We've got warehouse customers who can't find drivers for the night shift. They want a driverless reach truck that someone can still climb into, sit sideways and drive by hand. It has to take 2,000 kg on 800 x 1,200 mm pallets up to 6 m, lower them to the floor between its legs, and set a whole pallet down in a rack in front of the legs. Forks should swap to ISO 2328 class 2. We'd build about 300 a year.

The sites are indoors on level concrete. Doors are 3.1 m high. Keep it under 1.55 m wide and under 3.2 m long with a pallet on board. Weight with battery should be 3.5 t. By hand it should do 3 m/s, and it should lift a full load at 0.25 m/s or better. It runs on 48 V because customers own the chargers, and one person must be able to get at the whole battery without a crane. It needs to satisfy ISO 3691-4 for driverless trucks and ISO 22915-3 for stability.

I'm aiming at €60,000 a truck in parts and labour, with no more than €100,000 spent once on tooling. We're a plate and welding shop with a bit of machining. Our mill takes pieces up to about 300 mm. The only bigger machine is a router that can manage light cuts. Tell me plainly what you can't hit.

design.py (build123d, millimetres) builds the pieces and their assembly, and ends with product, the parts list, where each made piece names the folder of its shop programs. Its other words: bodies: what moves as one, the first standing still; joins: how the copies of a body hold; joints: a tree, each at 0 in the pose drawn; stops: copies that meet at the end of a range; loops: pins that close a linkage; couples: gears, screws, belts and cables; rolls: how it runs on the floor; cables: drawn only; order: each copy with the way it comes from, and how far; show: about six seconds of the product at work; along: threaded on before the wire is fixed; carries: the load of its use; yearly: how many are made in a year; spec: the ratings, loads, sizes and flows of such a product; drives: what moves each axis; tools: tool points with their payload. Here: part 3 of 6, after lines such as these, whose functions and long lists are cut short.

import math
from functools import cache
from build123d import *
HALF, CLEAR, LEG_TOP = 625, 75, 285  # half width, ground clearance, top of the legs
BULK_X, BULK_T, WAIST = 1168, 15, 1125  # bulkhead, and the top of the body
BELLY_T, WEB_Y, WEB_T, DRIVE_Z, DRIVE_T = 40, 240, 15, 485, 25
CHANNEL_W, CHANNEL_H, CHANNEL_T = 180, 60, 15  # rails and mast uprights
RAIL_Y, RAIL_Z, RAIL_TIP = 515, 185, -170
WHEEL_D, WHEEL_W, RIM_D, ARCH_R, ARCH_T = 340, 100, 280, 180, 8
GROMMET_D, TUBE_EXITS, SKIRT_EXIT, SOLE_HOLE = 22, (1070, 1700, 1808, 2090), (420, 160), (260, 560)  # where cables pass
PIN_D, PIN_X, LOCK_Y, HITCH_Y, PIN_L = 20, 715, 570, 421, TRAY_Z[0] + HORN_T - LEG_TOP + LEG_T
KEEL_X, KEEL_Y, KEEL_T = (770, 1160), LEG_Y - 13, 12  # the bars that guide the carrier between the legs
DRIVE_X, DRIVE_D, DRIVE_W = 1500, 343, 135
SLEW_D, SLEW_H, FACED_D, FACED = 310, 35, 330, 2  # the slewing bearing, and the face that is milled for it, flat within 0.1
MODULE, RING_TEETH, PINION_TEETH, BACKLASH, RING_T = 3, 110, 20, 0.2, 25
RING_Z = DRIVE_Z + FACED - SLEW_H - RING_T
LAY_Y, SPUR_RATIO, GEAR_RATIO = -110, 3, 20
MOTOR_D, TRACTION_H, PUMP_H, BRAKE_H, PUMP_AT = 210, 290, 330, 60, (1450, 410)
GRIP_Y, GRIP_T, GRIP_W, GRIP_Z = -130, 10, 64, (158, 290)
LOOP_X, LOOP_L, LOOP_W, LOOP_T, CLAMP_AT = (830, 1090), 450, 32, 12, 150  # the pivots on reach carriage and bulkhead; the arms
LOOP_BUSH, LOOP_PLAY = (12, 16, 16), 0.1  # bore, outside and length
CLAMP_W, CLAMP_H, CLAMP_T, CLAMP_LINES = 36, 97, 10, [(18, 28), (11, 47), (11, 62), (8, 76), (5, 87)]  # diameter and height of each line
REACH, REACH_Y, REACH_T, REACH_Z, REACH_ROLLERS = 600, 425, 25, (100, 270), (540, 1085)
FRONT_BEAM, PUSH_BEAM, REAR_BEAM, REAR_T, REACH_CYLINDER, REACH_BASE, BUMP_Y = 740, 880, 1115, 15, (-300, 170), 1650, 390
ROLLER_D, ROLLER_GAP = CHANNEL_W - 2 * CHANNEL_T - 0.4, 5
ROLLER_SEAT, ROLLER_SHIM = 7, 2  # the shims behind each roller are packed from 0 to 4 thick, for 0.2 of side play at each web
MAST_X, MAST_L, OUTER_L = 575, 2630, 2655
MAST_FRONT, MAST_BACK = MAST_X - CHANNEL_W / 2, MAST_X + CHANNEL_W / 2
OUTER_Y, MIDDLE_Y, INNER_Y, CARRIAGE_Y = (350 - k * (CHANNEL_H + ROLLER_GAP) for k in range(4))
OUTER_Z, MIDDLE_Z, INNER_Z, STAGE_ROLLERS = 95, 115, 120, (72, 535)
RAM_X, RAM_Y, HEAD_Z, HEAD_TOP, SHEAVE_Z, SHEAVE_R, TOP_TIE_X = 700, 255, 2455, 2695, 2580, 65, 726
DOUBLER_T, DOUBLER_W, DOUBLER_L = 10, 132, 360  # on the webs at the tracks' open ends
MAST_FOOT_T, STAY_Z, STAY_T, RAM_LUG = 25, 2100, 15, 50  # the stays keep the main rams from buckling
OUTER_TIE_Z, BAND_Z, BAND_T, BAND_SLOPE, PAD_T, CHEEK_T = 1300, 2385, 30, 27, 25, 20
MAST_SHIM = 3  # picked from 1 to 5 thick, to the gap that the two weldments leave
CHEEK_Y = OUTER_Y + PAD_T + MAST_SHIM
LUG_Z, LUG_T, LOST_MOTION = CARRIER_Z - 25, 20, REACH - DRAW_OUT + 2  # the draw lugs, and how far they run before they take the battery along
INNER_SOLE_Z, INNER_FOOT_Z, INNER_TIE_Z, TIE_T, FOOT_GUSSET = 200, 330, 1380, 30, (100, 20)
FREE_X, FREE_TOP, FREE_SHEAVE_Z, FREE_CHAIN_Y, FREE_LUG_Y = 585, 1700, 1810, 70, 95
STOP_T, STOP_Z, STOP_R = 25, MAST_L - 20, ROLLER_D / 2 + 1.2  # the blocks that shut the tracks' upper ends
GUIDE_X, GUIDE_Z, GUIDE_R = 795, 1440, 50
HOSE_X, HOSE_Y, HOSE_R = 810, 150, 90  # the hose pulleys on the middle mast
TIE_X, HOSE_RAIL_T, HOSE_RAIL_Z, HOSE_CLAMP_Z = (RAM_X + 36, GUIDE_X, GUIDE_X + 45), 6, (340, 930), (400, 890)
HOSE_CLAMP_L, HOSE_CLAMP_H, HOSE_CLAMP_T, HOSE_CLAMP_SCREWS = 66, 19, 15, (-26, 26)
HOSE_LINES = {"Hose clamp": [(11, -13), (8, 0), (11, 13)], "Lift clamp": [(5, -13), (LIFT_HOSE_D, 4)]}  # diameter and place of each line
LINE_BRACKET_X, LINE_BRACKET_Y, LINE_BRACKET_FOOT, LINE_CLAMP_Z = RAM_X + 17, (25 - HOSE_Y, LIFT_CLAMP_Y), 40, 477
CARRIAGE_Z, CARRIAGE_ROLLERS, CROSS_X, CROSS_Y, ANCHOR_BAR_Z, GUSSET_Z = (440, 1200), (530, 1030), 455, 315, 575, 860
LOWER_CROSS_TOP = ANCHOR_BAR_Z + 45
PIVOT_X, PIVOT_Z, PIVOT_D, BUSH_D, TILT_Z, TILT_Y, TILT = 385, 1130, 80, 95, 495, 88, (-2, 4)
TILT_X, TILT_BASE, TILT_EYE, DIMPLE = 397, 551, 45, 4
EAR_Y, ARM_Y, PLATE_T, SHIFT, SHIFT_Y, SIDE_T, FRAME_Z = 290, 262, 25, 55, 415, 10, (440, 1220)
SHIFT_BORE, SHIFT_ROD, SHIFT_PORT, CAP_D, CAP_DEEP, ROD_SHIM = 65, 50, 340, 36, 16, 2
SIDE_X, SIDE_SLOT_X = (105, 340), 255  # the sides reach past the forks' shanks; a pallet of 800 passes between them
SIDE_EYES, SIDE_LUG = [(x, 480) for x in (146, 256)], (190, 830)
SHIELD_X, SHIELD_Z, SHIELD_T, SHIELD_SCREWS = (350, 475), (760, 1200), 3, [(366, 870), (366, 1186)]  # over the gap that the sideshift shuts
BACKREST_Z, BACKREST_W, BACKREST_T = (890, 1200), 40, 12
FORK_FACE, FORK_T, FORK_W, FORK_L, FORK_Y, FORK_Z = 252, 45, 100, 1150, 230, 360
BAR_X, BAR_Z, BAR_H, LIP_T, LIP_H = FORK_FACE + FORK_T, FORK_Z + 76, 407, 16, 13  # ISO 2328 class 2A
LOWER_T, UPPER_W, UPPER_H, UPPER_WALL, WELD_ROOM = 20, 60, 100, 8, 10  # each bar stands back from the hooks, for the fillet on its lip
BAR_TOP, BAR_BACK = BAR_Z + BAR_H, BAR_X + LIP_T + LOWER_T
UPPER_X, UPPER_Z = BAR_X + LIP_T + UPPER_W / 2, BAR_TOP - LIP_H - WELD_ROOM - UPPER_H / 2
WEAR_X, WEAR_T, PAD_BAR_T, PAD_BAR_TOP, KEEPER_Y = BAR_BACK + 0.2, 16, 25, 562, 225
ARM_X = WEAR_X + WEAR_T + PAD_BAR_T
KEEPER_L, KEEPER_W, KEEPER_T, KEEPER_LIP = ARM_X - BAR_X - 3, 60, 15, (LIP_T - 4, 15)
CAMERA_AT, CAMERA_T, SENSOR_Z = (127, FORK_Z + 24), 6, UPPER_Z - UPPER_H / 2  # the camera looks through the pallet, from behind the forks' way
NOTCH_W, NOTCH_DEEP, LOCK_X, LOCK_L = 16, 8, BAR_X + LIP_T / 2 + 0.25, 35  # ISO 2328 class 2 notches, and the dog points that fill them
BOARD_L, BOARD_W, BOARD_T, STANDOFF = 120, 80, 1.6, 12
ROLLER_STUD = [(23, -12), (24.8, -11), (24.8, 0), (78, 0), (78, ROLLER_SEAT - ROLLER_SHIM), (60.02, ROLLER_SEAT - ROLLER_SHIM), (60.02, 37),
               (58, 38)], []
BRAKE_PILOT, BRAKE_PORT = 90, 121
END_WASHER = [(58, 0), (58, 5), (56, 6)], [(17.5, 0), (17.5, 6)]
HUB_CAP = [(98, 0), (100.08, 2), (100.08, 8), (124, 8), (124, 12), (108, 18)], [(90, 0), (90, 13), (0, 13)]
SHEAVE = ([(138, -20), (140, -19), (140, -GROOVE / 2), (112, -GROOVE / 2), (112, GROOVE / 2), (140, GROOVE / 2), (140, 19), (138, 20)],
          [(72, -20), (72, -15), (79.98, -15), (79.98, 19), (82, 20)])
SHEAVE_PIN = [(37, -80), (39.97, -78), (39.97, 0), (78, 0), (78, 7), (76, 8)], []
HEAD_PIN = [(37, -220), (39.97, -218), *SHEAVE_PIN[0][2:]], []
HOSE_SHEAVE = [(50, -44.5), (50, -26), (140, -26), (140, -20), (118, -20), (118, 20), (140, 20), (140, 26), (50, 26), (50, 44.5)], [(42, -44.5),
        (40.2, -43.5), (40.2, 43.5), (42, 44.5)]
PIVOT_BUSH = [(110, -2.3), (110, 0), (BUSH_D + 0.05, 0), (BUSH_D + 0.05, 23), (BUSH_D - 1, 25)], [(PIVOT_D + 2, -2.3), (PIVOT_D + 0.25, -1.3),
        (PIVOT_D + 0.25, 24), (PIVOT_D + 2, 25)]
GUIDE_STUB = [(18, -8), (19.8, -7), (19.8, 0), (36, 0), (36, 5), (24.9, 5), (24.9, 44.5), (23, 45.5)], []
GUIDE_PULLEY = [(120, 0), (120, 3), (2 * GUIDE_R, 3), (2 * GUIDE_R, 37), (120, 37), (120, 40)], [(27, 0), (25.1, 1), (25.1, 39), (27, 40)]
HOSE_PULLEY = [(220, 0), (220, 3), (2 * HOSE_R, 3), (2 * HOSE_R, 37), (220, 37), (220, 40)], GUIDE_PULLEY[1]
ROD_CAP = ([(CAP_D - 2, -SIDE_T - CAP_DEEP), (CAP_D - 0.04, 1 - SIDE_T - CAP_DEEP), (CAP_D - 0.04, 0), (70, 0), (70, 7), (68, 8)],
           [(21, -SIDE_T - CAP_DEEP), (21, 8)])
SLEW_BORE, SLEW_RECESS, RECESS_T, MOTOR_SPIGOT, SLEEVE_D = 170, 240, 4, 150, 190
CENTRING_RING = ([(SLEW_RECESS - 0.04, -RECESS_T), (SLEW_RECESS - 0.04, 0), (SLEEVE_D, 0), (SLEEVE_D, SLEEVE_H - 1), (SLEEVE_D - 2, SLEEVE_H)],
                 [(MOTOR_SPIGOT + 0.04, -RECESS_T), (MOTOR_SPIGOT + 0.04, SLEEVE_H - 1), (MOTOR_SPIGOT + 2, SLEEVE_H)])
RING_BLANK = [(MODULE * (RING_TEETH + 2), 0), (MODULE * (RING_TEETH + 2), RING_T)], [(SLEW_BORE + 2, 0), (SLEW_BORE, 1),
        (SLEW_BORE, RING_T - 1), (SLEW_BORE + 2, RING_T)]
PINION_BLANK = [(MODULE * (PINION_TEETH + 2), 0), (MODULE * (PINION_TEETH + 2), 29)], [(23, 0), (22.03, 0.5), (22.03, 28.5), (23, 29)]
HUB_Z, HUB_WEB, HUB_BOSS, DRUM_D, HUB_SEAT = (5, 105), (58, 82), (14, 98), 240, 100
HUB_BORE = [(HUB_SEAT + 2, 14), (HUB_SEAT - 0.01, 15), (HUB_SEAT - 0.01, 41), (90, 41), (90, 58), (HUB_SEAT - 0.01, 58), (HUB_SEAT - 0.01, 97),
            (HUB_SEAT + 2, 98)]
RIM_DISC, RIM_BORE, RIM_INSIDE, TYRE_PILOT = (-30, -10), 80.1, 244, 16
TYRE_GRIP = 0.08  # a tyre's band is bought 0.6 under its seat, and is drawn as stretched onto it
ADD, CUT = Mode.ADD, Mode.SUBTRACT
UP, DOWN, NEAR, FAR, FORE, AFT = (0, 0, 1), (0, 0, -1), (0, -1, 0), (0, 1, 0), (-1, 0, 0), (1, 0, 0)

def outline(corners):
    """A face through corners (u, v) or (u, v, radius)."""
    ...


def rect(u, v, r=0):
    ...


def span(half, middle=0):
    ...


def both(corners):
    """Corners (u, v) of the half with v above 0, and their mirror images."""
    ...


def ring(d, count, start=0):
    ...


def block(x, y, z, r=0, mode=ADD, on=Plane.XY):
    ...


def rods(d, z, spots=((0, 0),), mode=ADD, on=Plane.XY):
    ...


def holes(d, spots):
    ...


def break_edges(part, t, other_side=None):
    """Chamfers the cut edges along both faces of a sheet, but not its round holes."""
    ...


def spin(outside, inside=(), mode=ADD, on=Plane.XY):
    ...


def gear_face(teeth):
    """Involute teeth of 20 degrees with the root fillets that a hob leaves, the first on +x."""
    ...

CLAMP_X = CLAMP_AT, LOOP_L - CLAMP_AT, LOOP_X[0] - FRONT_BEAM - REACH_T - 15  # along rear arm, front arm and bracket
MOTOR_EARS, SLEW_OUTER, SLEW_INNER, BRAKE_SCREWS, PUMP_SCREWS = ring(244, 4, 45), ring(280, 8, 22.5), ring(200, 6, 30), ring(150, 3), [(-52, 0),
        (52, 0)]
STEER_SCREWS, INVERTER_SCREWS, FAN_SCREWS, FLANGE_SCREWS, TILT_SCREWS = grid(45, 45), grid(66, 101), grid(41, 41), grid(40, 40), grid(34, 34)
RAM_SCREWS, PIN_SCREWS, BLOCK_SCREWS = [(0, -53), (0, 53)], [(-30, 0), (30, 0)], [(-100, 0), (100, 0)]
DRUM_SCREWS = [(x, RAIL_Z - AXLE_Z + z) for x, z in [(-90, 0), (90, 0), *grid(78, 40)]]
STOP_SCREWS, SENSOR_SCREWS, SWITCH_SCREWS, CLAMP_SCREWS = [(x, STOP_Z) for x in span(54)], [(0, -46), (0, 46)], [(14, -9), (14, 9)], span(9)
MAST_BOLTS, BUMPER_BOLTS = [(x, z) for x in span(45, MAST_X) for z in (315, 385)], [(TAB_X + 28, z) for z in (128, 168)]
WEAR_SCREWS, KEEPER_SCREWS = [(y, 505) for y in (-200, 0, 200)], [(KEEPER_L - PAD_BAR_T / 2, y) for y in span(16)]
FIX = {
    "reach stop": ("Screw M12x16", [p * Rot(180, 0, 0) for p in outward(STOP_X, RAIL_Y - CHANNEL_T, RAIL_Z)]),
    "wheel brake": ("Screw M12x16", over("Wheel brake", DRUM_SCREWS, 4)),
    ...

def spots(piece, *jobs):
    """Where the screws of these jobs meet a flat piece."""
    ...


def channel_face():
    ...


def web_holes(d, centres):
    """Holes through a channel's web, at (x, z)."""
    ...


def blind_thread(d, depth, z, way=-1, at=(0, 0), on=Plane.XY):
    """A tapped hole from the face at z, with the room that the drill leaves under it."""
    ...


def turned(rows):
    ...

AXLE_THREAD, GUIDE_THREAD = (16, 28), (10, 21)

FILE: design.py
@cache
def make_end_washer():
    return turned(END_WASHER)


@cache
def make_hub_cap():
    return turned(HUB_CAP)


def tyre_seat(z):
    """A pilot that leads the tyre on, then the seat."""
    return [(RIM_D - 1, z[0]), (RIM_D - 1, z[0] + TYRE_PILOT), (RIM_D, z[0] + TYRE_PILOT + 3), (RIM_D, z[1] - 3), (RIM_D - 2, z[1])]


HUB_DRUM = [(68, -5), (DRUM_D / 2 - 3.5, -5), (DRUM_D / 2 - 6, HUB_WEB[0], 6), (71, HUB_WEB[0], 6)]
HUB_DISH = [(68, 115), (71, HUB_WEB[1], 8), (119, HUB_WEB[1], 8), (122, 115)]
DRUM_END = HUB_WEB[0] - 9


@cache
def make_wheel_hub():
    with BuildPart() as part:
        spin(tyre_seat(HUB_Z))
        for room in (HUB_DRUM, HUB_DISH):  # as cast, with draft
            revolve(Plane.XZ * outline(room), Axis.Z, mode=CUT)
        spin([(DRUM_D, 0), (DRUM_D, DRUM_END)], [(160, 0), (160, DRUM_END)], CUT)  # the brake drum
        rods(160, (0, HUB_BOSS[0]), mode=CUT)
        rods(160, (HUB_BOSS[1], HUB_Z[1]), mode=CUT)
        spin(HUB_BORE, mode=CUT)
    return part.part


RIM_ROOMS = ([(0, -80), (RIM_INSIDE / 2 + 2, -80), (RIM_INSIDE / 2, RIM_DISC[0] + 3, 8), (98, RIM_DISC[0] + 3, 4), (92, RIM_DISC[0] - 3, 4),
              (0, RIM_DISC[0] - 3)],
             [(0, 80), (RIM_INSIDE / 2 + 3, 80), (RIM_INSIDE / 2, RIM_DISC[1] - 2, 8), (98, RIM_DISC[1] - 2, 4), (92, RIM_DISC[1] + 3, 4),
              (0, RIM_DISC[1] + 3)])
RIM_FACE, WHEEL_STUDS = 210, ring(130, 5)


def make_drive_rim():
    with BuildPart() as part:
        spin(tyre_seat(span(DRIVE_W / 2)))
        for room in RIM_ROOMS:  # as cast, with draft
            revolve(Plane.XZ * outline(room), Axis.Z, mode=CUT)
        rods(RIM_FACE, (-80, RIM_DISC[0]), mode=CUT)
        rods(RIM_FACE, (RIM_DISC[1], 80), mode=CUT)
        holes(RIM_BORE, [(0, 0)])
        holes(15, WHEEL_STUDS)
    return part.part


RING_HOLES = ring(200, 6)
KEYWAY = (6, 13.8)  # DIN 6885 key 6 x 6 on a shaft of 22


def make_ring_gear():
    with BuildPart() as part:
        extrude(gear_face(RING_TEETH), RING_T, UP)
        spin(RING_BLANK[1], mode=CUT)
        holes(11, RING_HOLES)
    return part.part


def make_centring_ring():
    return turned(CENTRING_RING)  # it sits in the slewing bearing's recess and takes the motor's spigot, so both share one axis


def make_steering_pinion():
    with BuildPart() as part:
        extrude(gear_face(PINION_TEETH), PINION_BLANK[0][1][1], UP)
        spin(PINION_BLANK[1], mode=CUT)
        block((0, KEYWAY[1]), span(KEYWAY[0] / 2), (0, 30), mode=CUT)
    return part.part


# ---------------------------------------------------------------- reach carriage and mast

BEAM_TOP, BEAM_WINDOW, LOOP_WINDOW = LEG_TOP + 10, (span(250), (140, 245)), ((-190, 270), (118, 264))  # for the hoses and their arms


@cache
def make_roller_stud():
    return turned(ROLLER_STUD)


@cache
def make_reach_side():
    with BuildPart() as part:
        block((REACH_ROLLERS[0] - 85, REAR_BEAM + 30), REACH_Z, (0, REACH_T), 15)
        holes(25, [(x, RAIL_Z) for x in REACH_ROLLERS])
        holes(80, [(x, RAIL_Z) for x in (660, 820, 975)])
    return part.part


def make_front_beam():
    with BuildPart() as part:
        extrude(outline([(y, z) for z, y in both([(CLEAR, REACH_Y), (REACH_Z[1], REACH_Y), (REACH_Z[1], CHEEK_Y + CHEEK_T),
                                                  (BEAM_TOP, CHEEK_Y + CHEEK_T)])]), REACH_T)  # stepped down under the draw lugs
        block(*BEAM_WINDOW, (0, REACH_T), 30, CUT)
        break_edges(part, REACH_T)
    return part.part


def beam_face():
    """Raised over its window."""
    (near, far), (low, high) = LOOP_WINDOW[0], REACH_Z
    return outline([(-REACH_Y, low), (REACH_Y, low), (REACH_Y, high), (far + 70, high), (far + 20, BEAM_TOP), (near - 20, BEAM_TOP), (near - 70, high),
                    (-REACH_Y, high)])


def make_push_beam():
    with BuildPart() as part:
        extrude(beam_face(), REACH_T)
        block(*LOOP_WINDOW, (0, REACH_T), 20, CUT)
        break_edges(part, REACH_T)
        holes(22, [REACH_CYLINDER])
    return part.part


def make_rear_beam():
    with BuildPart() as part:
        extrude(beam_face(), REAR_T)
        block(*LOOP_WINDOW, (0, REAR_T), 20, CUT)
        break_edges(part, REAR_T)
        holes(80, [REACH_CYLINDER])
    return part.part


@cache
def make_mast_cheek():
    with BuildPart() as part:
        extrude(outline([(MAST_FRONT - 30, 220, 10), (MAST_X + 50, REACH_Z[0], 40), (FRONT_BEAM, REACH_Z[0]), (FRONT_BEAM, 330),
                         (MAST_BACK + 10, 425, 15),
                         (MAST_FRONT, 425, 15), (MAST_FRONT - 30, 290)]), CHEEK_T)
        break_edges(part, CHEEK_T)
        holes(22, MAST_BOLTS)
    return part.part


@cache
def make_cheek_tie():
    with BuildPart() as part:
        block((MAST_FRONT - 15, FRONT_BEAM), (CHEEK_Y + CHEEK_T, REACH_Y), (0, 20))
    return part.part

@cache
def make_draw_lug():
    r = (PIN_D + 1) / 2
    with BuildPart() as part:  # its slot takes up the stroke that the carrier lacks, so that the cylinder ends first
        block((PIN_X - 30, PIN_X + LOST_MOTION + 30), (CHEEK_Y + CHEEK_T, KEEL_Y - 2), (0, LUG_T), 3)
        block((PIN_X - r, PIN_X + LOST_MOTION + r), span(r, HITCH_Y), (0, LUG_T), r, CUT)
    return part.part


def make_loop_lug():
    with BuildPart() as part:
        extrude(Pos(0, GRIP_Y) * outline(both([(BULK_X, 30), (LOOP_X[1] - 20, 16, 14)])), LOOP_T)
        holes(10, [(LOOP_X[1], GRIP_Y)])
    return part.part


def make_loop_bracket():
    with BuildPart() as part:
        extrude(outline(both([(LOOP_X[0] - FRONT_BEAM - REACH_T, 30), (-20, 18, 14)])), LOOP_T)
        holes(LOOP_BUSH[1], [(0, 0)])
        holes(5.5, [(CLAMP_X[2], y) for y in CLAMP_SCREWS])
    return part.part


@cache
def make_loop_arm():
    with BuildPart() as part:
        block((-LOOP_W / 2, LOOP_L + LOOP_W / 2), span(LOOP_W / 2), (0, LOOP_T), LOOP_W / 2)
        holes(LOOP_BUSH[1], [(0, 0)])
        holes(10, [(LOOP_L, 0)])
        holes(5.5, [(x, y) for x in CLAMP_X[:2] for y in CLAMP_SCREWS])
    return part.part


CLAMP_THREAD = 14.5


@cache
def make_loop_clamp():
    with BuildPart() as part:  # each line is pushed in through a narrower throat
        block(span(CLAMP_W / 2), (0, CLAMP_H), (0, CLAMP_T), 2)
        for d, z in CLAMP_LINES:
            holes(d, [(0, z)])
            block((0, CLAMP_W), span(0.4 * d, z), (0, CLAMP_T), mode=CUT)
        for x in CLAMP_SCREWS:
            blind_thread(5, CLAMP_THREAD, 0, -1, (x, CLAMP_T / 2), Plane.XZ)
    return part.part


@cache
def make_outer_upright():
    with BuildPart() as part:
        extrude(channel_face(), OUTER_L)
    return part.part


@cache
def make_stage_upright():
    with BuildPart() as part:
        extrude(channel_face(), MAST_L)
        web_holes(25, [(0, z) for z in STAGE_ROLLERS])
        web_holes(13, STOP_SCREWS)
    return part.part


def band_height(x, up=0):
    """The z of the top band's underside, or of a plane so far above it."""
    slope = math.radians(BAND_SLOPE)
    return BAND_Z + up / math.cos(slope) - (x - MAST_FRONT - 5) * math.tan(slope)


@cache
def make_outer_doubler():
    front, back, top = MAST_FRONT + 5, MAST_BACK - 5, OUTER_Z + OUTER_L - 5
    with BuildPart() as part:  # it stands on the top band, and keeps the track square under the roller at full lift
        extrude(outline([(front, band_height(front, BAND_T)), (back, band_height(back, BAND_T)), (back, top, 10), (front, top, 10)]), DOUBLER_T)
        break_edges(part, DOUBLER_T)
    return part.part


@cache
def make_stage_doubler():
    with BuildPart() as part:  # it runs inside the next upright's track, and ends under the stop's screws
        block(span(DOUBLER_W / 2), (STOP_Z - 20 - DOUBLER_L, STOP_Z - 20), (0, DOUBLER_T), 20)
    return part.part


@cache
def make_mast_stop():
    with BuildPart() as part:  # it catches the next stage's upper roller when the chains go slack
        block(span(ROLLER_D / 2 - 1), (STOP_Z - 40, MAST_L), (0, STOP_T), 3)
        holes(2 * STOP_R, [(0, STOP_Z - STOP_R)])
        holes(12, STOP_SCREWS)
    return part.part


def make_mast_foot():
    with BuildPart() as part:  # it butts on the front beam, which takes the load's moment off the bolts
        block((MAST_FRONT - 2, FRONT_BEAM), span(OUTER_Y + 12), (0, MAST_FOOT_T), 5)
        block((MAST_FRONT + 35, RAM_X - 10), span(180), (0, MAST_FOOT_T), 30, CUT)
        block((MAST_FRONT + 35, MAST_BACK - 35), span(RAM_Y), (0, MAST_FOOT_T), 30, CUT)
        break_edges(part, MAST_FOOT_T)
        holes(10, spots("Mast foot", "main ram"))
    return part.part


@cache
def make_ram_stay():
    with BuildPart() as part:
        x, y = RAM_X + RAM_LUG, OUTER_Y - CHANNEL_H
        extrude(outline([(MAST_BACK, y), (x - 15, y, 3), (x - 15, RAM_Y - 20, 8), (x + 22, RAM_Y - 20, 12), (x + 22, y + 15, 20),
                         (x - 10, OUTER_Y, 20), (MAST_BACK, OUTER_Y)]), STAY_T)
        block(span(20, RAM_X), span(16, RAM_Y + SHEAVE_R), (0, STAY_T), 5, CUT)  # the chain
        holes(12, [(x, RAM_Y)])
    return part.part


PAD_FACE = (MAST_FRONT + 10, MAST_BACK - 10), (275, 420)


@cache
def make_foot_pad():
    with BuildPart() as part:
        block(*PAD_FACE, (0, PAD_T), 10)
        holes(20, MAST_BOLTS)
    return part.part


@cache
def make_mast_shim():
    with BuildPart() as part:
        block(*PAD_FACE, (0, MAST_SHIM), 10)
        holes(22, MAST_BOLTS)
    return part.part


TIE_THREAD, TIE_CLAMP_THREAD, TIE_RAIL_THREAD = (8, 18), (5, 9), (6, 12)


def make_outer_tie():
    front, middle, back = TIE_X
    with BuildPart() as part:
        extrude(outline(both([(front, RAM_Y + 34, 8), (MAST_BACK, RAM_Y + 34), (MAST_BACK, OUTER_Y), (back, OUTER_Y),
                              (back, OUTER_Y - HOSE_CLAMP_L - 8, 10), (middle, 215, 40)])), TIE_T)
        holes(22, [(RAM_X, y) for y in span(RAM_Y + SHEAVE_R)])
        holes(5, spots("Outer tie", "main encoder"))
        blind_thread(*TIE_THREAD, OUTER_Y, -1, (GUIDE_X, TIE_T / 2), Plane.XZ)
        blind_thread(*TIE_RAIL_THREAD, front, 1, (0, TIE_T / 2), Plane.YZ)
        for x, y in spots("Outer tie", "tie clamp"):
            blind_thread(*TIE_CLAMP_THREAD, x - HOSE_CLAMP_H, -1, (y, TIE_T / 2), Plane.YZ)
    return part.part


def make_hose_rail():
    (low, high), half = HOSE_RAIL_Z, HOSE_CLAMP_L
    with BuildPart() as part:  # the lines pass behind it beside its neck, above the battery
        extrude(outline([(y, z, r) for z, y, r in both([(OUTER_Z, 30, 0), (low - 50, 30, 20), (low, half, 20), (high, half, 10), (high + 30, 18, 20),
                                                        (OUTER_TIE_Z + TIE_T, 18, 0)])]), HOSE_RAIL_T)
        holes(5, spots("Hose rail", "rail clamp"))
        block(span(3.3), span(5, OUTER_TIE_Z + TIE_T / 2), (0, HOSE_RAIL_T), 3.3, CUT)  # a slot, so that it takes no share of the mast's bending
    return part.part


def line_clamp(lines):
    """A bridge that two screws draw down over the lines; each notch is 0.3 lower than its line."""
    with BuildPart() as part:
        block(span(HOSE_CLAMP_L / 2), (0, HOSE_CLAMP_H), (0, HOSE_CLAMP_T), 1)
        for d, x in lines:
            if d + 6 > HOSE_CLAMP_H:
                block(span(d / 2 + 6, x), (0, d + 6), (0, HOSE_CLAMP_T), 4)
        for d, x in lines:
            block(span(d / 2, x), (-d, d - 0.3), (0, HOSE_CLAMP_T), d / 2, CUT)
        rods(5.5, (-HOSE_CLAMP_H, 0), [(x, HOSE_CLAMP_T / 2) for x in HOSE_CLAMP_SCREWS], CUT, Plane.XZ)
    return part.part


@cache
def make_hose_clamp():
    return line_clamp(HOSE_LINES["Hose clamp"])


@cache
def make_lift_clamp():
    return line_clamp(HOSE_LINES["Lift clamp"])


def make_top_band():
    with BuildPart() as part:
        extrude(outline(both([(290, OUTER_Y, 10), (0, OUTER_Y), (0, OUTER_Y + 30, 8), (345, OUTER_Y + 30, 50)])), BAND_T)
        break_edges(part, BAND_T)
    return part.part


@cache
def make_band_gusset():
    under_band = lambda x: (x, band_height(x))
    with BuildPart() as part:
        extrude(outline([under_band(MAST_FRONT + 15), (MAST_FRONT + 15, 2290), (MAST_BACK - 35, 2262, 70), (MAST_BACK - 17, 2150), (MAST_BACK, 2150),
                         under_band(MAST_BACK)]), 10)
    return part.part


def make_guide_plate():
    with BuildPart() as part:
        extrude(outline([(GUIDE_X - 35, OUTER_TIE_Z, 10), (GUIDE_X + 35, OUTER_TIE_Z, 10), (GUIDE_X + 62, 1400, 40), (GUIDE_X + 62, 1530, 30),
                         (GUIDE_X - 62, 1530, 30), (GUIDE_X - 62, 1400, 40)]), 10)
        holes(20, [(GUIDE_X, GUIDE_Z)])
        holes(9, spots("Guide plate", "guide plate"))
        holes(8, spots("Guide plate", "hose keeper"))
    return part.part


@cache
def make_guide_stub():
    with BuildPart() as part:
        spin(*GUIDE_STUB)
        blind_thread(*GUIDE_THREAD, GUIDE_STUB[0][-1][1])
    return part.part


def make_guide_pulley():
    return turned(GUIDE_PULLEY)


@cache
def make_hose_pulley():
    return turned(HOSE_PULLEY)


def make_middle_foot():
    with BuildPart() as part:
        extrude(outline(both([(MAST_BACK - 20, 165, 15), (MAST_FRONT, 165, 5), (MAST_FRONT, MIDDLE_Y), (MAST_BACK, MIDDLE_Y), (MAST_BACK, 190),
                              (RAM_X, 150, 20)])), 15)
    return part.part


@cache
def make_ram_head():
    with BuildPart() as part:
        block((MAST_BACK, TOP_TIE_X + 20), span(30, RAM_Y), (0, TIE_T))
        holes(13.5, [(RAM_X, RAM_Y)])
    return part.part


@cache
def make_head_arm():
    with BuildPart() as part:
        block((MAST_BACK, TOP_TIE_X), span(30, RAM_Y), (0, 20))
        holes(22, [(RAM_X, RAM_Y)])  # for the key of the ram's screw
    return part.part


def make_middle_top_tie():
    with BuildPart() as part:
        block(span(RAM_Y + 48), (HEAD_Z + TIE_T, HEAD_TOP), (0, 20), 10)
        block(span(HOSE_Y + 45), (HEAD_Z, SHEAVE_Z), (0, 20), 10)
        block(span(HOSE_Y), span(HOSE_R + 5, SHEAVE_Z), (0, 20), 10, CUT)
        break_edges(part, 20)
        holes(40.5, [(y, SHEAVE_Z) for y in span(RAM_Y)])
        holes(8, spots("Middle top tie", "sheave pin"))
    return part.part


@cache
def make_hose_lug():
    with BuildPart() as part:
        extrude(Pos(0, SHEAVE_Z) * outline(both([(TOP_TIE_X + 20, 70), (HOSE_X + 30, 20, 20)])), 10)
        holes(20, [(HOSE_X, SHEAVE_Z)])
    return part.part


@cache
def make_sheave_lug():
    with BuildPart() as part:
        block(span(30), span(45), (0, 10), 8)
        holes(40.5, [(0, 0)])
    return part.part


ROUND_FLANGE = [(MAST_BACK - 20, INNER_Y - CHANNEL_H), (MAST_BACK, INNER_Y - CHANNEL_H), (MAST_BACK, INNER_Y)]


@cache
def make_line_bracket():
    foot, half, top = LINE_BRACKET_FOOT / 2, HOSE_CLAMP_L / 2, LINE_CLAMP_Z + HOSE_CLAMP_T
    with BuildPart() as part:
        extrude(outline([(y, z, r) for z, y, r in both([(INNER_FOOT_Z + TIE_T, foot, 0), (top - 50, foot, 20), (top - 25, half, 20),
                                                        (top + 3, half, 5)])]), HOSE_RAIL_T)
        holes(5, [(y, top - HOSE_CLAMP_T / 2) for y in HOSE_CLAMP_SCREWS])
    return part.part


def make_inner_sole():
    with BuildPart() as part:  # with the gussets, it boxes the foot under the free ram
        extrude(outline(both([*ROUND_FLANGE, (MAST_BACK + 12, INNER_Y), (MAST_BACK + 12, 170, 10), (RAM_X, 140, 10)])), TIE_T)
    return part.part


@cache
def make_foot_gusset():
    with BuildPart() as part:
        low = INNER_SOLE_Z + TIE_T
        extrude(outline([(FREE_X - 30, INNER_FOOT_Z), (FREE_X - 30, INNER_FOOT_Z - 15), (MAST_BACK - 18, low), (RAM_X - 5, low),
                         (RAM_X - 5, INNER_FOOT_Z)]), FOOT_GUSSET[1])
    return part.part


def make_inner_foot():
    with BuildPart() as part:
        extrude(outline(both([(FREE_X - 42, 36, 10), (FREE_X - 30, 48, 10), (FREE_X - 30, sum(FOOT_GUSSET) + 5, 4),
                              (MAST_BACK - 20, sum(FOOT_GUSSET) + 5, 8), *ROUND_FLANGE, (RAM_X + 24, INNER_Y, 10), (RAM_X + 24, HOSE_CLAMP_L + 34, 10),
                              (RAM_X, HOSE_CLAMP_L + 10, 10)])), TIE_T)
        holes(22, [(RAM_X, y) for y in span(RAM_Y - SHEAVE_R)])
        holes(10, spots("Inner foot", "free ram"))
    return part.part


def make_inner_tie():
    with BuildPart() as part:
        extrude(outline(both([(FREE_X + 10, 110, 10), (MAST_BACK - 20, 110, 8), *ROUND_FLANGE, (MAST_BACK + 12, INNER_Y),
                              (MAST_BACK + 12, 178), (RAM_X - 3, 160, 10), (RAM_X - 3, 100, 10), (RAM_X + 24, 75, 10)])), TIE_T)
        holes(87, [(FREE_X, 0)])
        block((FREE_X, MAST_BACK - 3), span(24), (0, TIE_T), 8, CUT)  # hoses
        holes(22, [(FREE_X + SHEAVE_R, y) for y in span(FREE_CHAIN_Y)])
        holes(5, spots("Inner tie", "free encoder"))
    return part.part


def make_inner_top_tie():
    with BuildPart() as part:
        block(span(INNER_Y), (INNER_Z + MAST_L - 130, INNER_Z + MAST_L), (0, 12), 8)
        break_edges(part, 12)
    return part.part


@cache
def make_sheave():
    return turned(SHEAVE)


def flanged_pin(rows):
    with BuildPart() as part:
        spin(*rows)
        holes(9, PIN_SCREWS)
    return part.part


@cache
def make_sheave_pin():
    return flanged_pin(SHEAVE_PIN)


def make_head_pin():
    return flanged_pin(HEAD_PIN)


def make_hose_sheave():
    return turned(HOSE_SHEAVE)


def make_crosshead():
    with BuildPart() as part:
        block(span(40), span(FREE_LUG_Y + 15), (0, TIE_T), 3)
        block((0, 95), (26, 48), (0, TIE_T), 8)  # takes the encoder's wire
        holes(13.5, [(0, 0)])
    return part.part


@cache
def make_crosshead_lug():
    with BuildPart() as part:
        extrude(outline([(-36, FREE_TOP + TIE_T - FREE_SHEAVE_Z), (36, FREE_TOP + TIE_T - FREE_SHEAVE_Z), (42, 48, 35), (-42, 48, 35)]), 15)
        holes(40.5, [(0, 0)])
        holes(8, [(v, u) for u, v in PIN_SCREWS])
    return part.part


# ---------------------------------------------------------------- fork carriage

@cache
def make_roller_plate():
    with BuildPart() as part:
        x, (low, high) = CROSS_X + PLATE_T, CARRIAGE_ROLLERS
        extrude(outline([(x, CARRIAGE_Z[0]), (MAST_X + 65, CARRIAGE_Z[0], 30), (MAST_X + 65, low + 80, 40), (MAST_X - 10, low + 160, 40),
                         (MAST_X - 10, high - 160, 40), (MAST_X + 65, high - 80, 40), (MAST_X + 65, high + 70, 40), (x + 30, CARRIAGE_Z[1], 20),
                         (x, CARRIAGE_Z[1])]), PLATE_T)
        holes(25, [(MAST_X, z) for z in CARRIAGE_ROLLERS])
    return part.part


def make_lower_cross_plate():
    with BuildPart() as part:
        block(span(CARRIAGE_Y + 10), (CARRIAGE_Z[0], LOWER_CROSS_TOP), (0, PLATE_T), 10)
        holes(65, [(y, TILT_Z) for y in span(TILT_Y)])
        holes(10, spots("Lower cross plate", "tilt cylinder"))
        for y in HOSE_CLAMP_SCREWS:
            blind_thread(*TIE_CLAMP_THREAD, -LOWER_CROSS_TOP, 1, (y, PLATE_T / 2), Plane.XZ)
    return part.part


def make_upper_cross_plate():
    with BuildPart() as part:  # solid from each ear to its roller plate
        extrude(outline([(y, z, r) for z, y, r in both([(930, CARRIAGE_Y + 30, 60), (GUSSET_Z - 10, EAR_Y - 15, 10), (GUSSET_Z - 10, CROSS_Y + 10, 5),
                                                        (CARRIAGE_Z[1], CROSS_Y + 10, 5)])]), PLATE_T)
        break_edges(part, PLATE_T)
        holes(8, spots("Upper cross plate", "carriage valve"))
    return part.part


def make_anchor_bar():
    with BuildPart() as part:
        block((CROSS_X + PLATE_T, FREE_X - 44), span(CARRIAGE_Y - PLATE_T), (0, TIE_T))
        holes(22, [(FREE_X - SHEAVE_R, y) for y in span(FREE_CHAIN_Y)])
        holes(100, [(FREE_X, 0)])  # clears the ram
    return part.part


EAR_R, EAR_SEAM = 68, (PIVOT_X - 32, 925)  # ear and gusset are two plates, so that the ear fits the mill


@cache
def make_pivot_ear():
    with BuildPart() as part:
        extrude(outline([(CROSS_X, EAR_SEAM[1]), (CROSS_X, PIVOT_Z + EAR_R, 20), (PIVOT_X - EAR_R, PIVOT_Z + EAR_R, 60),
                         (PIVOT_X - EAR_R, PIVOT_Z - 60, 60), EAR_SEAM]), PLATE_T)
        holes(BUSH_D, [(PIVOT_X, PIVOT_Z)])
    return part.part


@cache
def make_ear_gusset():
    with BuildPart() as part:
        extrude(outline([(CROSS_X, GUSSET_Z), (CROSS_X, EAR_SEAM[1]), EAR_SEAM, (CROSS_X - 15, GUSSET_Z, 10)]), PLATE_T)
    return part.part


@cache
def make_pivot_bush():
    return turned(PIVOT_BUSH)


ARM_HEAD, ARM_NOSE = 62, (UPPER_X + 18, SENSOR_Z - 50)  # the nose takes the wire of the sideshift's encoder


@cache
def make_tilt_arm():
    front, back = ARM_X + 6, TILT_X + 30
    with BuildPart() as part:
        extrude(outline([(ARM_X, CARRIAGE_Z[0]), (back, CARRIAGE_Z[0], 25), (back, 900), (PIVOT_X + ARM_HEAD, PIVOT_Z - 50, 60),
                         (PIVOT_X + ARM_HEAD, PIVOT_Z + ARM_HEAD, 45), (PIVOT_X - ARM_HEAD, PIVOT_Z + ARM_HEAD, 45),
                         (PIVOT_X - ARM_HEAD, PIVOT_Z - 50, 60), (front, 900), (front, ARM_NOSE[1] + 25, 10),
                         (ARM_NOSE[0] - 8, ARM_NOSE[1] + 10, 5), (ARM_NOSE[0] - 8, ARM_NOSE[1] - 10, 5), (ARM_X, ARM_NOSE[1] - 25, 10)]), PLATE_T)
        holes(PIVOT_D + 1, [(PIVOT_X, PIVOT_Z)])
        block(span(12.8, TILT_X), span(20, TILT_Z), (0, PLATE_T), 12.8, CUT)  # the tilt pin's slot
        rods(12, (-PIVOT_Z - ARM_HEAD, -PIVOT_Z), [(PIVOT_X, PLATE_T / 2)], CUT, Plane.XZ)
    return part.part


def make_tilt_pin():
    with BuildPart() as part:  # it only draws the frame back: the rods' eyes push on the pad bar
        rods(25, (0, 2 * EAR_Y))
    return part.part


KEEPER_THREADS = [y + dy for y in span(KEEPER_Y) for _, dy in KEEPER_SCREWS]


def make_pad_bar():
    with BuildPart() as part:
        block(span(ARM_Y + PLATE_T + 10), (CARRIAGE_Z[0] + 10, PAD_BAR_TOP), (0, PAD_BAR_T))
        holes(6.6, WEAR_SCREWS)
        for y in KEEPER_THREADS:
            blind_thread(10, 24, -PAD_BAR_TOP, 1, (y, PAD_BAR_T / 2), Plane.XZ)
    return part.part


def make_wear_pad():
    with BuildPart() as part:
        block(span(260), span(25, WEAR_SCREWS[0][1]), (0, WEAR_T), 6)
        holes(6, WEAR_SCREWS)
    return part.part


@cache
def make_keeper():
    with BuildPart() as part:
        block((0, KEEPER_L), span(KEEPER_W / 2), (0, KEEPER_T))
        block((0, KEEPER_LIP[0]), span(KEEPER_W / 2), (-KEEPER_LIP[1], 0))
        holes(11, KEEPER_SCREWS)
    return part.part


@cache
def make_frame_side():
    with BuildPart() as part:
        (front, back), (low, high) = SIDE_X, FRAME_Z
        behind = UPPER_X + UPPER_W / 2 + WELD_ROOM
        extrude(outline([(front, low, 15), (back, low, 15), (back, SENSOR_Z - 60, 40), (behind, SENSOR_Z - 10, 40), (behind, PIVOT_Z - 110, 60),
                         (PIVOT_X + 38, PIVOT_Z - 40, 40),
                         (PIVOT_X + 38, PIVOT_Z + 35, 40), (PIVOT_X - 15, high, 30), (front, high, 10)]), SIDE_T)
        holes(CAP_D + 0.4, [(PIVOT_X, PIVOT_Z)])
        holes(32, SIDE_EYES)
        holes(6, SHIELD_SCREWS)
        block(span(20, SIDE_SLOT_X), (600, 900), (0, SIDE_T), 19, CUT)
        break_edges(part, SIDE_T)
    return part.part


@cache
def make_side_lug():
    x, y = SIDE_LUG[0], SHIFT_Y + SIDE_T
    with BuildPart() as part:
        extrude(outline([(x - 40, y), (x + 40, y), (x + 20, y + 34, 12), (x - 20, y + 34, 12)]), 10)
        holes(14, [(x, y + 17)])
    return part.part


@cache
def make_side_shield():
    with BuildPart() as part:
        block(SHIELD_X, SHIELD_Z, (0, SHIELD_T), 15)
        block((PIVOT_X - 100, PIVOT_X + 38), span(38, PIVOT_Z), (0, SHIELD_T), 38, CUT)  # it hooks round the rod's cap
        break_edges(part, SHIELD_T)
        holes(6.6, SHIELD_SCREWS)
    return part.part


@cache
def make_rod_cap():
    return turned(ROD_CAP)  # its spigot takes the frame's load into the rod, so that the bolt only clamps


FORK_NOTCH = span(FORK_W / 2 + 6), (BAR_Z - 20, BAR_Z + 2 * LIP_H + 4)  # where a fork is hung on
UPPER_THREADS = [round(SHIFT_Y + at.position.Y, 3) for job in ("shift encoder", "carriage box", "tilt sensor") for at in FIX[job][1]]


def make_upper_bar():
    with BuildPart() as part:  # a tube, for the forks' hooks pull it forward and twist it
        block(span(UPPER_W / 2), span(UPPER_H / 2), (0, 2 * SHIFT_Y), 2 * UPPER_WALL)
        block(span(UPPER_W / 2 - UPPER_WALL), span(UPPER_H / 2 - UPPER_WALL), (0, 2 * SHIFT_Y), UPPER_WALL, CUT)
        rods(5, (-UPPER_H / 2, 0), [(0, z) for z in UPPER_THREADS], CUT, Plane.XZ)
    return part.part


def make_upper_lip():
    with BuildPart() as part:
        block(span(SHIFT_Y), (BAR_TOP - 70, BAR_TOP), (0, LIP_T))
        for y in (FORK_Y - 80, FORK_Y, FORK_Y + 80):  # notches for the forks' locks
            for at in span(y):
                block(span(NOTCH_W / 2, at), (BAR_TOP - NOTCH_DEEP, BAR_TOP + 10), (0, LIP_T), 1.5, CUT)
        break_edges(part, LIP_T)
    return part.part


def make_lower_bar():
    with BuildPart() as part:
        block(span(SHIFT_Y), (BAR_Z + LIP_H + WELD_ROOM, PAD_BAR_TOP - 2), (0, LOWER_T))
        block(*FORK_NOTCH, (0, LOWER_T), 3, CUT)
    return part.part


def make_lower_lip():
    with BuildPart() as part:
        block(span(SHIFT_Y), (BAR_Z, BAR_Z + 70), (0, LIP_T))
        block(*FORK_NOTCH, (0, LIP_T), 3, CUT)
        break_edges(part, LIP_T)
    return part.part


def make_camera_bracket():
    y, z = CAMERA_AT
    with BuildPart() as part:
        block(span(71, y), (z - 22, BAR_Z + 2 * LIP_H + WELD_ROOM + 3), (0, CAMERA_T), 5)
        holes(5, spots("Camera bracket", "pallet camera"))
        holes(16, [CAMERA_AT])
    return part.part


@cache
def make_backrest_rail():
    with BuildPart() as part:
        block((FORK_FACE, FORK_FACE + BACKREST_W), span(SHIFT_Y), (0, BACKREST_T))
        break_edges(part, BACKREST_T)
    return part.part


@cache
def make_backrest_slat():
    with BuildPart() as part:
        block(span(20), (BACKREST_Z[0] + BACKREST_T, BACKREST_Z[1]), (0, 10))
    return part.part


# ---------------------------------------------------------------- standard parts

SCREW_HEADS = {3: (5.5, 3), 5: (8.5, 5), 6: (10, 6), 8: (13, 8), 10: (16, 10), 12: (18, 12)}
HEXAGONS = {8: (13, 5.3), 12: (18, 7.5), 14: (21, 12.8), 16: (24, 10), 20: (30, 12.5)}
STANDARDS = {"Screw": "ISO4762", "Bolt": "ISO4017", "Button screw": "ISO7380", "Set screw": "ISO4026", "Flat screw": "ISO10642"}


def hexagon(flats, z, mode=ADD, at=(0, 0)):
    extrude(Pos(*at, z[0]) * outline(ring(flats / math.cos(math.pi / 6), 6)), z[1] - z[0], mode=mode)


@cache
def make_screw(name):
    kind, size = name.rsplit(" M", 1)
    d, length = map(int, size.split("x"))
    with BuildPart() as part:
        spin([(d - 1.2 * min(d / 5, 1), -length), (d, 0.6 * min(d / 5, 1) - length), (d, 0)])
        if kind == "Screw":
            head, high = SCREW_HEADS[d]
            spin([(head, 0), (head, 0.9 * high), (0.89 * head, high)])
            hexagon(0.8 * d, (0.45 * high, high), CUT)
        elif kind == "Button screw":
            spin([(1.75 * d, 0), (1.75 * d, 0.08 * d), (1.4 * d, 0.36 * d), (0.8 * d, 0.55 * d)])
            hexagon(0.62 * d, (0.2 * d, d), CUT)
        elif kind == "Flat screw":
            spin([(d, -0.62 * d), (2.24 * d, 0)])
            hexagon(0.62 * d, (-0.45 * d, 0), CUT)
        elif kind == "Bolt":
            hexagon(HEXAGONS[d][0], (0, HEXAGONS[d][1]))
        else:
            hexagon(d / 2, (-0.45 * length, 0), CUT)
    return part.part


def nut(d, high):
    with BuildPart() as part:
        hexagon(HEXAGONS[d][0], (0, high))
        holes(d, [(0, 0)])
    return part.part


@cache
def make_nut_m20():
    return nut(20, 18)


@cache
def make_lock_nut():
    return nut(20, 10)


@cache
def make_wheel_nut():
    return nut(14, 12.8)


@cache
def make_large_washer():
    return turned(([(30, 0), (30, 2.5)], [(10.5, 0), (10.5, 2.5)]))


@cache
def make_cover_washer():
    return turned(([(18, 0), (18, 1.6)], [(6.4, 0), (6.4, 1.6)]))


@cache
def make_rod_shim():
    return turned(([(45, 0), (45, ROD_SHIM)], [(CAP_D + 0.1, 0), (CAP_D + 0.1, ROD_SHIM)]))


@cache
def make_roller_shim():
    return turned(([(75, 0), (75, ROLLER_SHIM)], [(60.2, 0), (60.2, ROLLER_SHIM)]))  # DIN 988 60 x 75


@cache
def make_grommet():
    return turned(([(GROMMET_D - 1, -9), (GROMMET_D + 0.4, -7.5), (GROMMET_D + 0.4, 0), (25, 0), (25, 1.5)], [(18.5, -9), (18.5, 1.5)]))


@cache
def make_loop_bush():
    bore, outside, length = LOOP_BUSH
    return turned(([(outside - 0.6, 0), (outside + 0.05, 0.6), (outside + 0.05, length - 0.6), (outside - 0.6, length)], [(bore, 0), (bore, length)]))


SHOULDER = LOOP_BUSH[2] + 2 * LOOP_PLAY


@cache
def make_shoulder_screw():
    with BuildPart() as part:
        spin([(17, -9), (18, -8.5), (18, 0), (LOOP_BUSH[0] - 0.05, 0), (LOOP_BUSH[0] - 0.05, SHOULDER), (10, SHOULDER), (10, SHOULDER + 15.4),
              (8.8, SHOULDER + 16)])
        hexagon(6, (-9, -4), CUT)
    return part.part


@cache
def make_battery_pin():
    return turned(([(PIN_D - 4, -PIN_L), (PIN_D - 0.1, 4 - PIN_L), (PIN_D - 0.1, 0), (32, 0), (32, 6), (18, 10), (18, 20), (34, 26), (34, 32), (28, 35)], []))


@cache
def make_standoff():
    with BuildPart() as part:
        hexagon(5.5, (0, STANDOFF))
        rods(3, (-6, 0))
        rods(3, (STANDOFF - 7, STANDOFF), mode=CUT)
    return part.part


def raceway(d, z, gap=0.0):
    middle = sum(z) / 2
    return [(d + gap, z[0]), (d + gap, middle - 5), (d + gap + 8, middle), (d + gap, middle + 5), (d + gap, z[1])]


def bearing_ring(d, z, race, inner):
    wall = [(d, z[0]), (d, z[1])]
    return turned((raceway(race, z), wall) if inner else (wall, raceway(race, z, 0.1)))


@cache
def make_wheel_bearing_inner():
    return bearing_ring(45, (0, 25), 64, True)


@cache
def make_wheel_bearing_outer():
    return bearing_ring(HUB_SEAT, (0, 25), 64, False)


@cache
def make_sheave_bearing_inner():
    return turned(([(50, -25), (50, -15), *raceway(54, span(15)), (50, 15), (50, 25)], [(40, -25), (40, 25)]))


@cache
def make_sheave_bearing_outer():
    return bearing_ring(80, span(15), 54, False)


@cache
def make_mast_roller():
    with BuildPart() as part:
        spin([(ROLLER_D - 3, ROLLER_SEAT), (ROLLER_D, ROLLER_SEAT + 1.5), (ROLLER_D, 45.5), (ROLLER_D - 3, 47), (100, 47), (100, 45), (60, 45), (56, 49.8)],
             [(60, ROLLER_SEAT), (60, 39), (0, 39)])
    return part.part


@cache
def make_load_tyre():
    low, high = HUB_Z
    return turned(([(WHEEL_D - 16, low), (WHEEL_D, low + 7), (WHEEL_D, high - 7), (WHEEL_D - 16, high)],
                   [(RIM_D - TYRE_GRIP, low), (RIM_D - TYRE_GRIP, high)]))


def make_drive_tyre():
    low, high = span(DRIVE_W / 2)
    return turned(([(DRIVE_D - 16, low), (DRIVE_D, low + 8), (DRIVE_D, high - 8), (DRIVE_D - 16, high)],
                   [(RIM_D - TYRE_GRIP, low), (RIM_D - TYRE_GRIP, high)]))


@cache
def make_wheel_brake():
    with BuildPart() as part:  # back plate, two shoes and their cylinder
        spin([(DRUM_D - 4, 0), (DRUM_D - 4, 4), (134, 4), (126, 12)], [(124, 0), (118, 8.2), (BRAKE_PILOT + 0.1, 8.2), (BRAKE_PILOT + 0.1, 12)])
        spin([(DRUM_D - 1, 8), (DRUM_D - 1, 46)], [(DRUM_D - 28, 8), (DRUM_D - 28, 46)])
        block(span(22), span(130), (5, 50), mode=CUT)
        rods(10, (4, 9), ring(DRUM_D - 18, 4, 45))
        rods(26, span(32), [(98, 17)], on=Plane.YZ)
        block(span(11), (100, 117), (0, 17), 3)  # the cylinder's neck passes the back plate over the rail
        block(span(18), (107, 133), (-18, 0), 3)
        hexagon(11, (-33, -18), at=(0, BRAKE_PORT))  # the pipe's union
        rods(8, (-150, -133), [(0, -9)], on=Plane.XZ)  # bleed nipple
        holes(13, DRUM_SCREWS)
    return part.part


# ---------------------------------------------------------------- drive unit

AXLE_PLANE = Plane((0, 0, DRIVE_D / 2), x_dir=FORE, z_dir=FAR)
SPUR_Z, SPUR_D = (368, 395), -2 * LAY_Y / (1 + SPUR_RATIO)

def make_gearbox_case():
    with BuildPart() as part:
        rods(240, (400, RING_Z))
        spin([(SLEW_BORE - 0.04, RING_Z), (SLEW_BORE - 0.04, RING_Z + RING_T + 11), (SLEW_BORE - 2, RING_Z + RING_T + 12)])  # centres gear and bearing
        rods(130, (354, 400))
        rods(190, (354, 410), [(0, LAY_Y)])
        block(span(55), (-160, -74), (DRIVE_D / 2, 356), 20)
        spin([(130, -172), (200, -158), (200, -74), (130, -74), (130, -50)], on=AXLE_PLANE)
        block(span(6), (-190, -150), (250, 356))
        rods(SPUR_D + 8, (362, 401), mode=CUT)  # oil rooms and bearing bores
        rods(SPUR_D * SPUR_RATIO + 8, (362, 401), [(0, LAY_Y)], CUT)
        rods(45.1, (400, DRIVE_Z), mode=CUT)
        rods(36.1, (240, 405), [(0, LAY_Y)], CUT)
        spin([(50.1, -165), (50.1, -152), (176, -152), (176, -90), (70.1, -90), (70.1, -50)], mode=CUT, on=AXLE_PLANE)
        rods(10, (RING_Z - 20, RING_Z), SLEW_INNER, CUT)
    return part.part


def make_input_pinion():
    with BuildPart() as part:
        spin([(SPUR_D - 0.2, 362.2), (SPUR_D - 0.2, 400.8), (45, 400.8), (45, 470)])
        rods(28.04, (425, 470), mode=CUT)
        block((0, 17.3), span(4.02), (425, 470), mode=CUT)
    return part.part


def make_lay_shaft():
    with BuildPart() as part:
        spin([(20, 226), (28, 252), (36, 274), (36, SPUR_Z[0]), (SPUR_D * SPUR_RATIO - 0.2, SPUR_Z[0]), (SPUR_D * SPUR_RATIO - 0.2, SPUR_Z[1]),
              (36, SPUR_Z[1]), (36, 404.8)])
    return part.part


def make_wheel_shaft():
    with BuildPart() as part:
        spin([(50, -164.8), (50, -148), (162, -148), (162, LAY_Y - 14.6), (108, LAY_Y - 10.6), (108, -130), (70, -130), (70, -49.8), (165, -49.8),
              (165, RIM_DISC[0]), (80, RIM_DISC[0]), (80, RIM_DISC[1] - 3), (78, RIM_DISC[1] - 2)])
        rods(14, (RIM_DISC[0], RIM_DISC[1] + 18), WHEEL_STUDS)
    return part.part


def make_slewing_inner():
    with BuildPart() as part:
        spin([(232, 0), *raceway(232, (5, 30))], [(SLEW_BORE, 0), (SLEW_BORE, 30)])
        holes(11, SLEW_INNER)
        rods(17.5, (19, 30), SLEW_INNER, CUT)
    return part.part


def make_slewing_outer():
    with BuildPart() as part:
        spin([(SLEW_D, 5), (SLEW_D, SLEW_H)],
             [*raceway(232, (5, 30), 0.1), (232.1, SLEW_H - RECESS_T), (SLEW_RECESS, SLEW_H - RECESS_T), (SLEW_RECESS, SLEW_H)])
        holes(12, SLEW_OUTER)
    return part.part


def shield_slots(z):
    add([Rot(0, 0, 18 * k + 9) * Solid.make_box(22, 13, z[1] - z[0], Plane((MOTOR_D / 2 - 17, -6.5, z[0]))) for k in range(20)], mode=CUT)


def foot_shield(shaft):
    with BuildPart() as part:
        spin([(MOTOR_SPIGOT, -10), (MOTOR_SPIGOT, 0), (MOTOR_D, 0), (MOTOR_D, 65)], [(shaft, -10), (shaft, 18), (MOTOR_D - 22, 18), (MOTOR_D - 22, 65)])
        shield_slots((24, 55))
        add([Rot(0, 0, 45 + 90 * k) * Solid.extrude(rect((90, 136), span(14), 10), (0, 0, 15)) for k in range(4)])
        holes(11, MOTOR_EARS)
    return part.part


def top_shield(top, shaft):
    with BuildPart() as part:
        spin([(MOTOR_D, top - 70), (MOTOR_D, top - 10), (MOTOR_D - 20, top)],
             [(MOTOR_D - 22, top - 70), (MOTOR_D - 22, top - 16), (shaft, top - 16), (shaft, top)])
        shield_slots((top - 58, top - 20))
        block((-MOTOR_D / 2 - 14, -MOTOR_D / 2 + 6), span(42), (top - 66, top - 36), 4)  # terminal board
    return part.part


def stator(top):
    with BuildPart() as part:
        spin([(MOTOR_D - 14, 65), (MOTOR_D - 14, top - 70)], [(121, 65), (121, top - 70)])
        spin([(180, 35), (180, top - 40)], [(128, 35), (128, top - 40)])  # winding heads
        rods(8, (65, top - 70), ring(MOTOR_D - 10, 4, 22))  # tie rods
    return part.part


def make_traction_foot_shield():
    return foot_shield(35.1)


def make_traction_top_shield():
    with BuildPart() as part:
        add(top_shield(TRACTION_H, 35.1))
        rods(6, (TRACTION_H - 14, TRACTION_H), BRAKE_SCREWS, CUT)
    return part.part


def make_traction_stator():
    return stator(TRACTION_H)


def make_traction_rotor():
    with BuildPart() as part:
        spin([(28, -82), (28, -38), (35, -38), (35, 18.2), (46, 18.2), (46, 68), (120, 68), (120, TRACTION_H - 73), (46, TRACTION_H - 73),
              (46, TRACTION_H - 16.2), (35, TRACTION_H - 16.2), (35, TRACTION_H + 1), (25, TRACTION_H + 1), (25, TRACTION_H + 40)])
        block((0, 17), span(4), (-78, -44))  # keys
        block((0, 15.5), span(4), (TRACTION_H + 5, TRACTION_H + 30))
    return part.part


def make_parking_brake():
    with BuildPart() as part:
        spin([(170, 0), (170, 8), (160, 8), (160, 22), (170, 22), (170, BRAKE_H - 2), (166, BRAKE_H)],
             [(60, 0), (60, 8), (132, 8), (132, 20), (60, 20), (60, BRAKE_H)])
        holes(6.6, BRAKE_SCREWS)
    return part.part


def make_brake_disc():
    with BuildPart() as part:
        spin([(50, 1), (50, 8.2), (130, 8.2), (130, 19.8), (50, 19.8), (50, 32)], [(25.04, 1), (25.04, 32)])
        block((0, 15.8), span(4.02), (0, 32), mode=CUT)
    return part.part


PUMP_THREADS = [(v, u) for u, v in PUMP_SCREWS]


def make_pump_foot_shield():
    with BuildPart() as part:
        add(foot_shield(50.1))
        rods(10, (-10, 10), PUMP_THREADS, CUT)
    return part.part


def make_pump_top_shield():
    with BuildPart() as part:
        add(top_shield(PUMP_H, 35))
        rods(70, (PUMP_H - 4, PUMP_H + 5))
    return part.part


def make_pump_stator():
    with BuildPart() as part:  # with its rotor
        add(stator(PUMP_H))
        rods(122, (68, PUMP_H - 73))
        rods(34.9, (20, PUMP_H - 5))
    return part.part


def make_gear_pump():
    with BuildPart() as part:
        rods(50, (-12, 0))
        block(span(66), span(28), (0, 15), 26)
        block(span(41), span(48), (15, 115), 16)
        rods(36, span(58), [(0, 70)], on=Plane.XZ)
        holes(11, PUMP_SCREWS)
    return part.part


def make_steering_motor():
    with BuildPart() as part:
        spin([(70, -20), (70, 0), (90, 0), (90, 85), (100, 85), (100, 100), (106, 100), (106, 140), (100, 140), (100, 215), (106, 215), (106, 255),
              (80, 268)], [(30.1, -20), (30.1, 10), (50, 10), (50, 30), (0, 30)])
        block(span(55), span(55), (0, 10), 10)
        rods(30.1, (0, 10), mode=CUT)
        for z in (108, 124, 223, 239):
            spin([(110, z), (110, z + 7)], [(98, z), (98, z + 7)], CUT)
        holes(9, STEER_SCREWS)
    return part.part
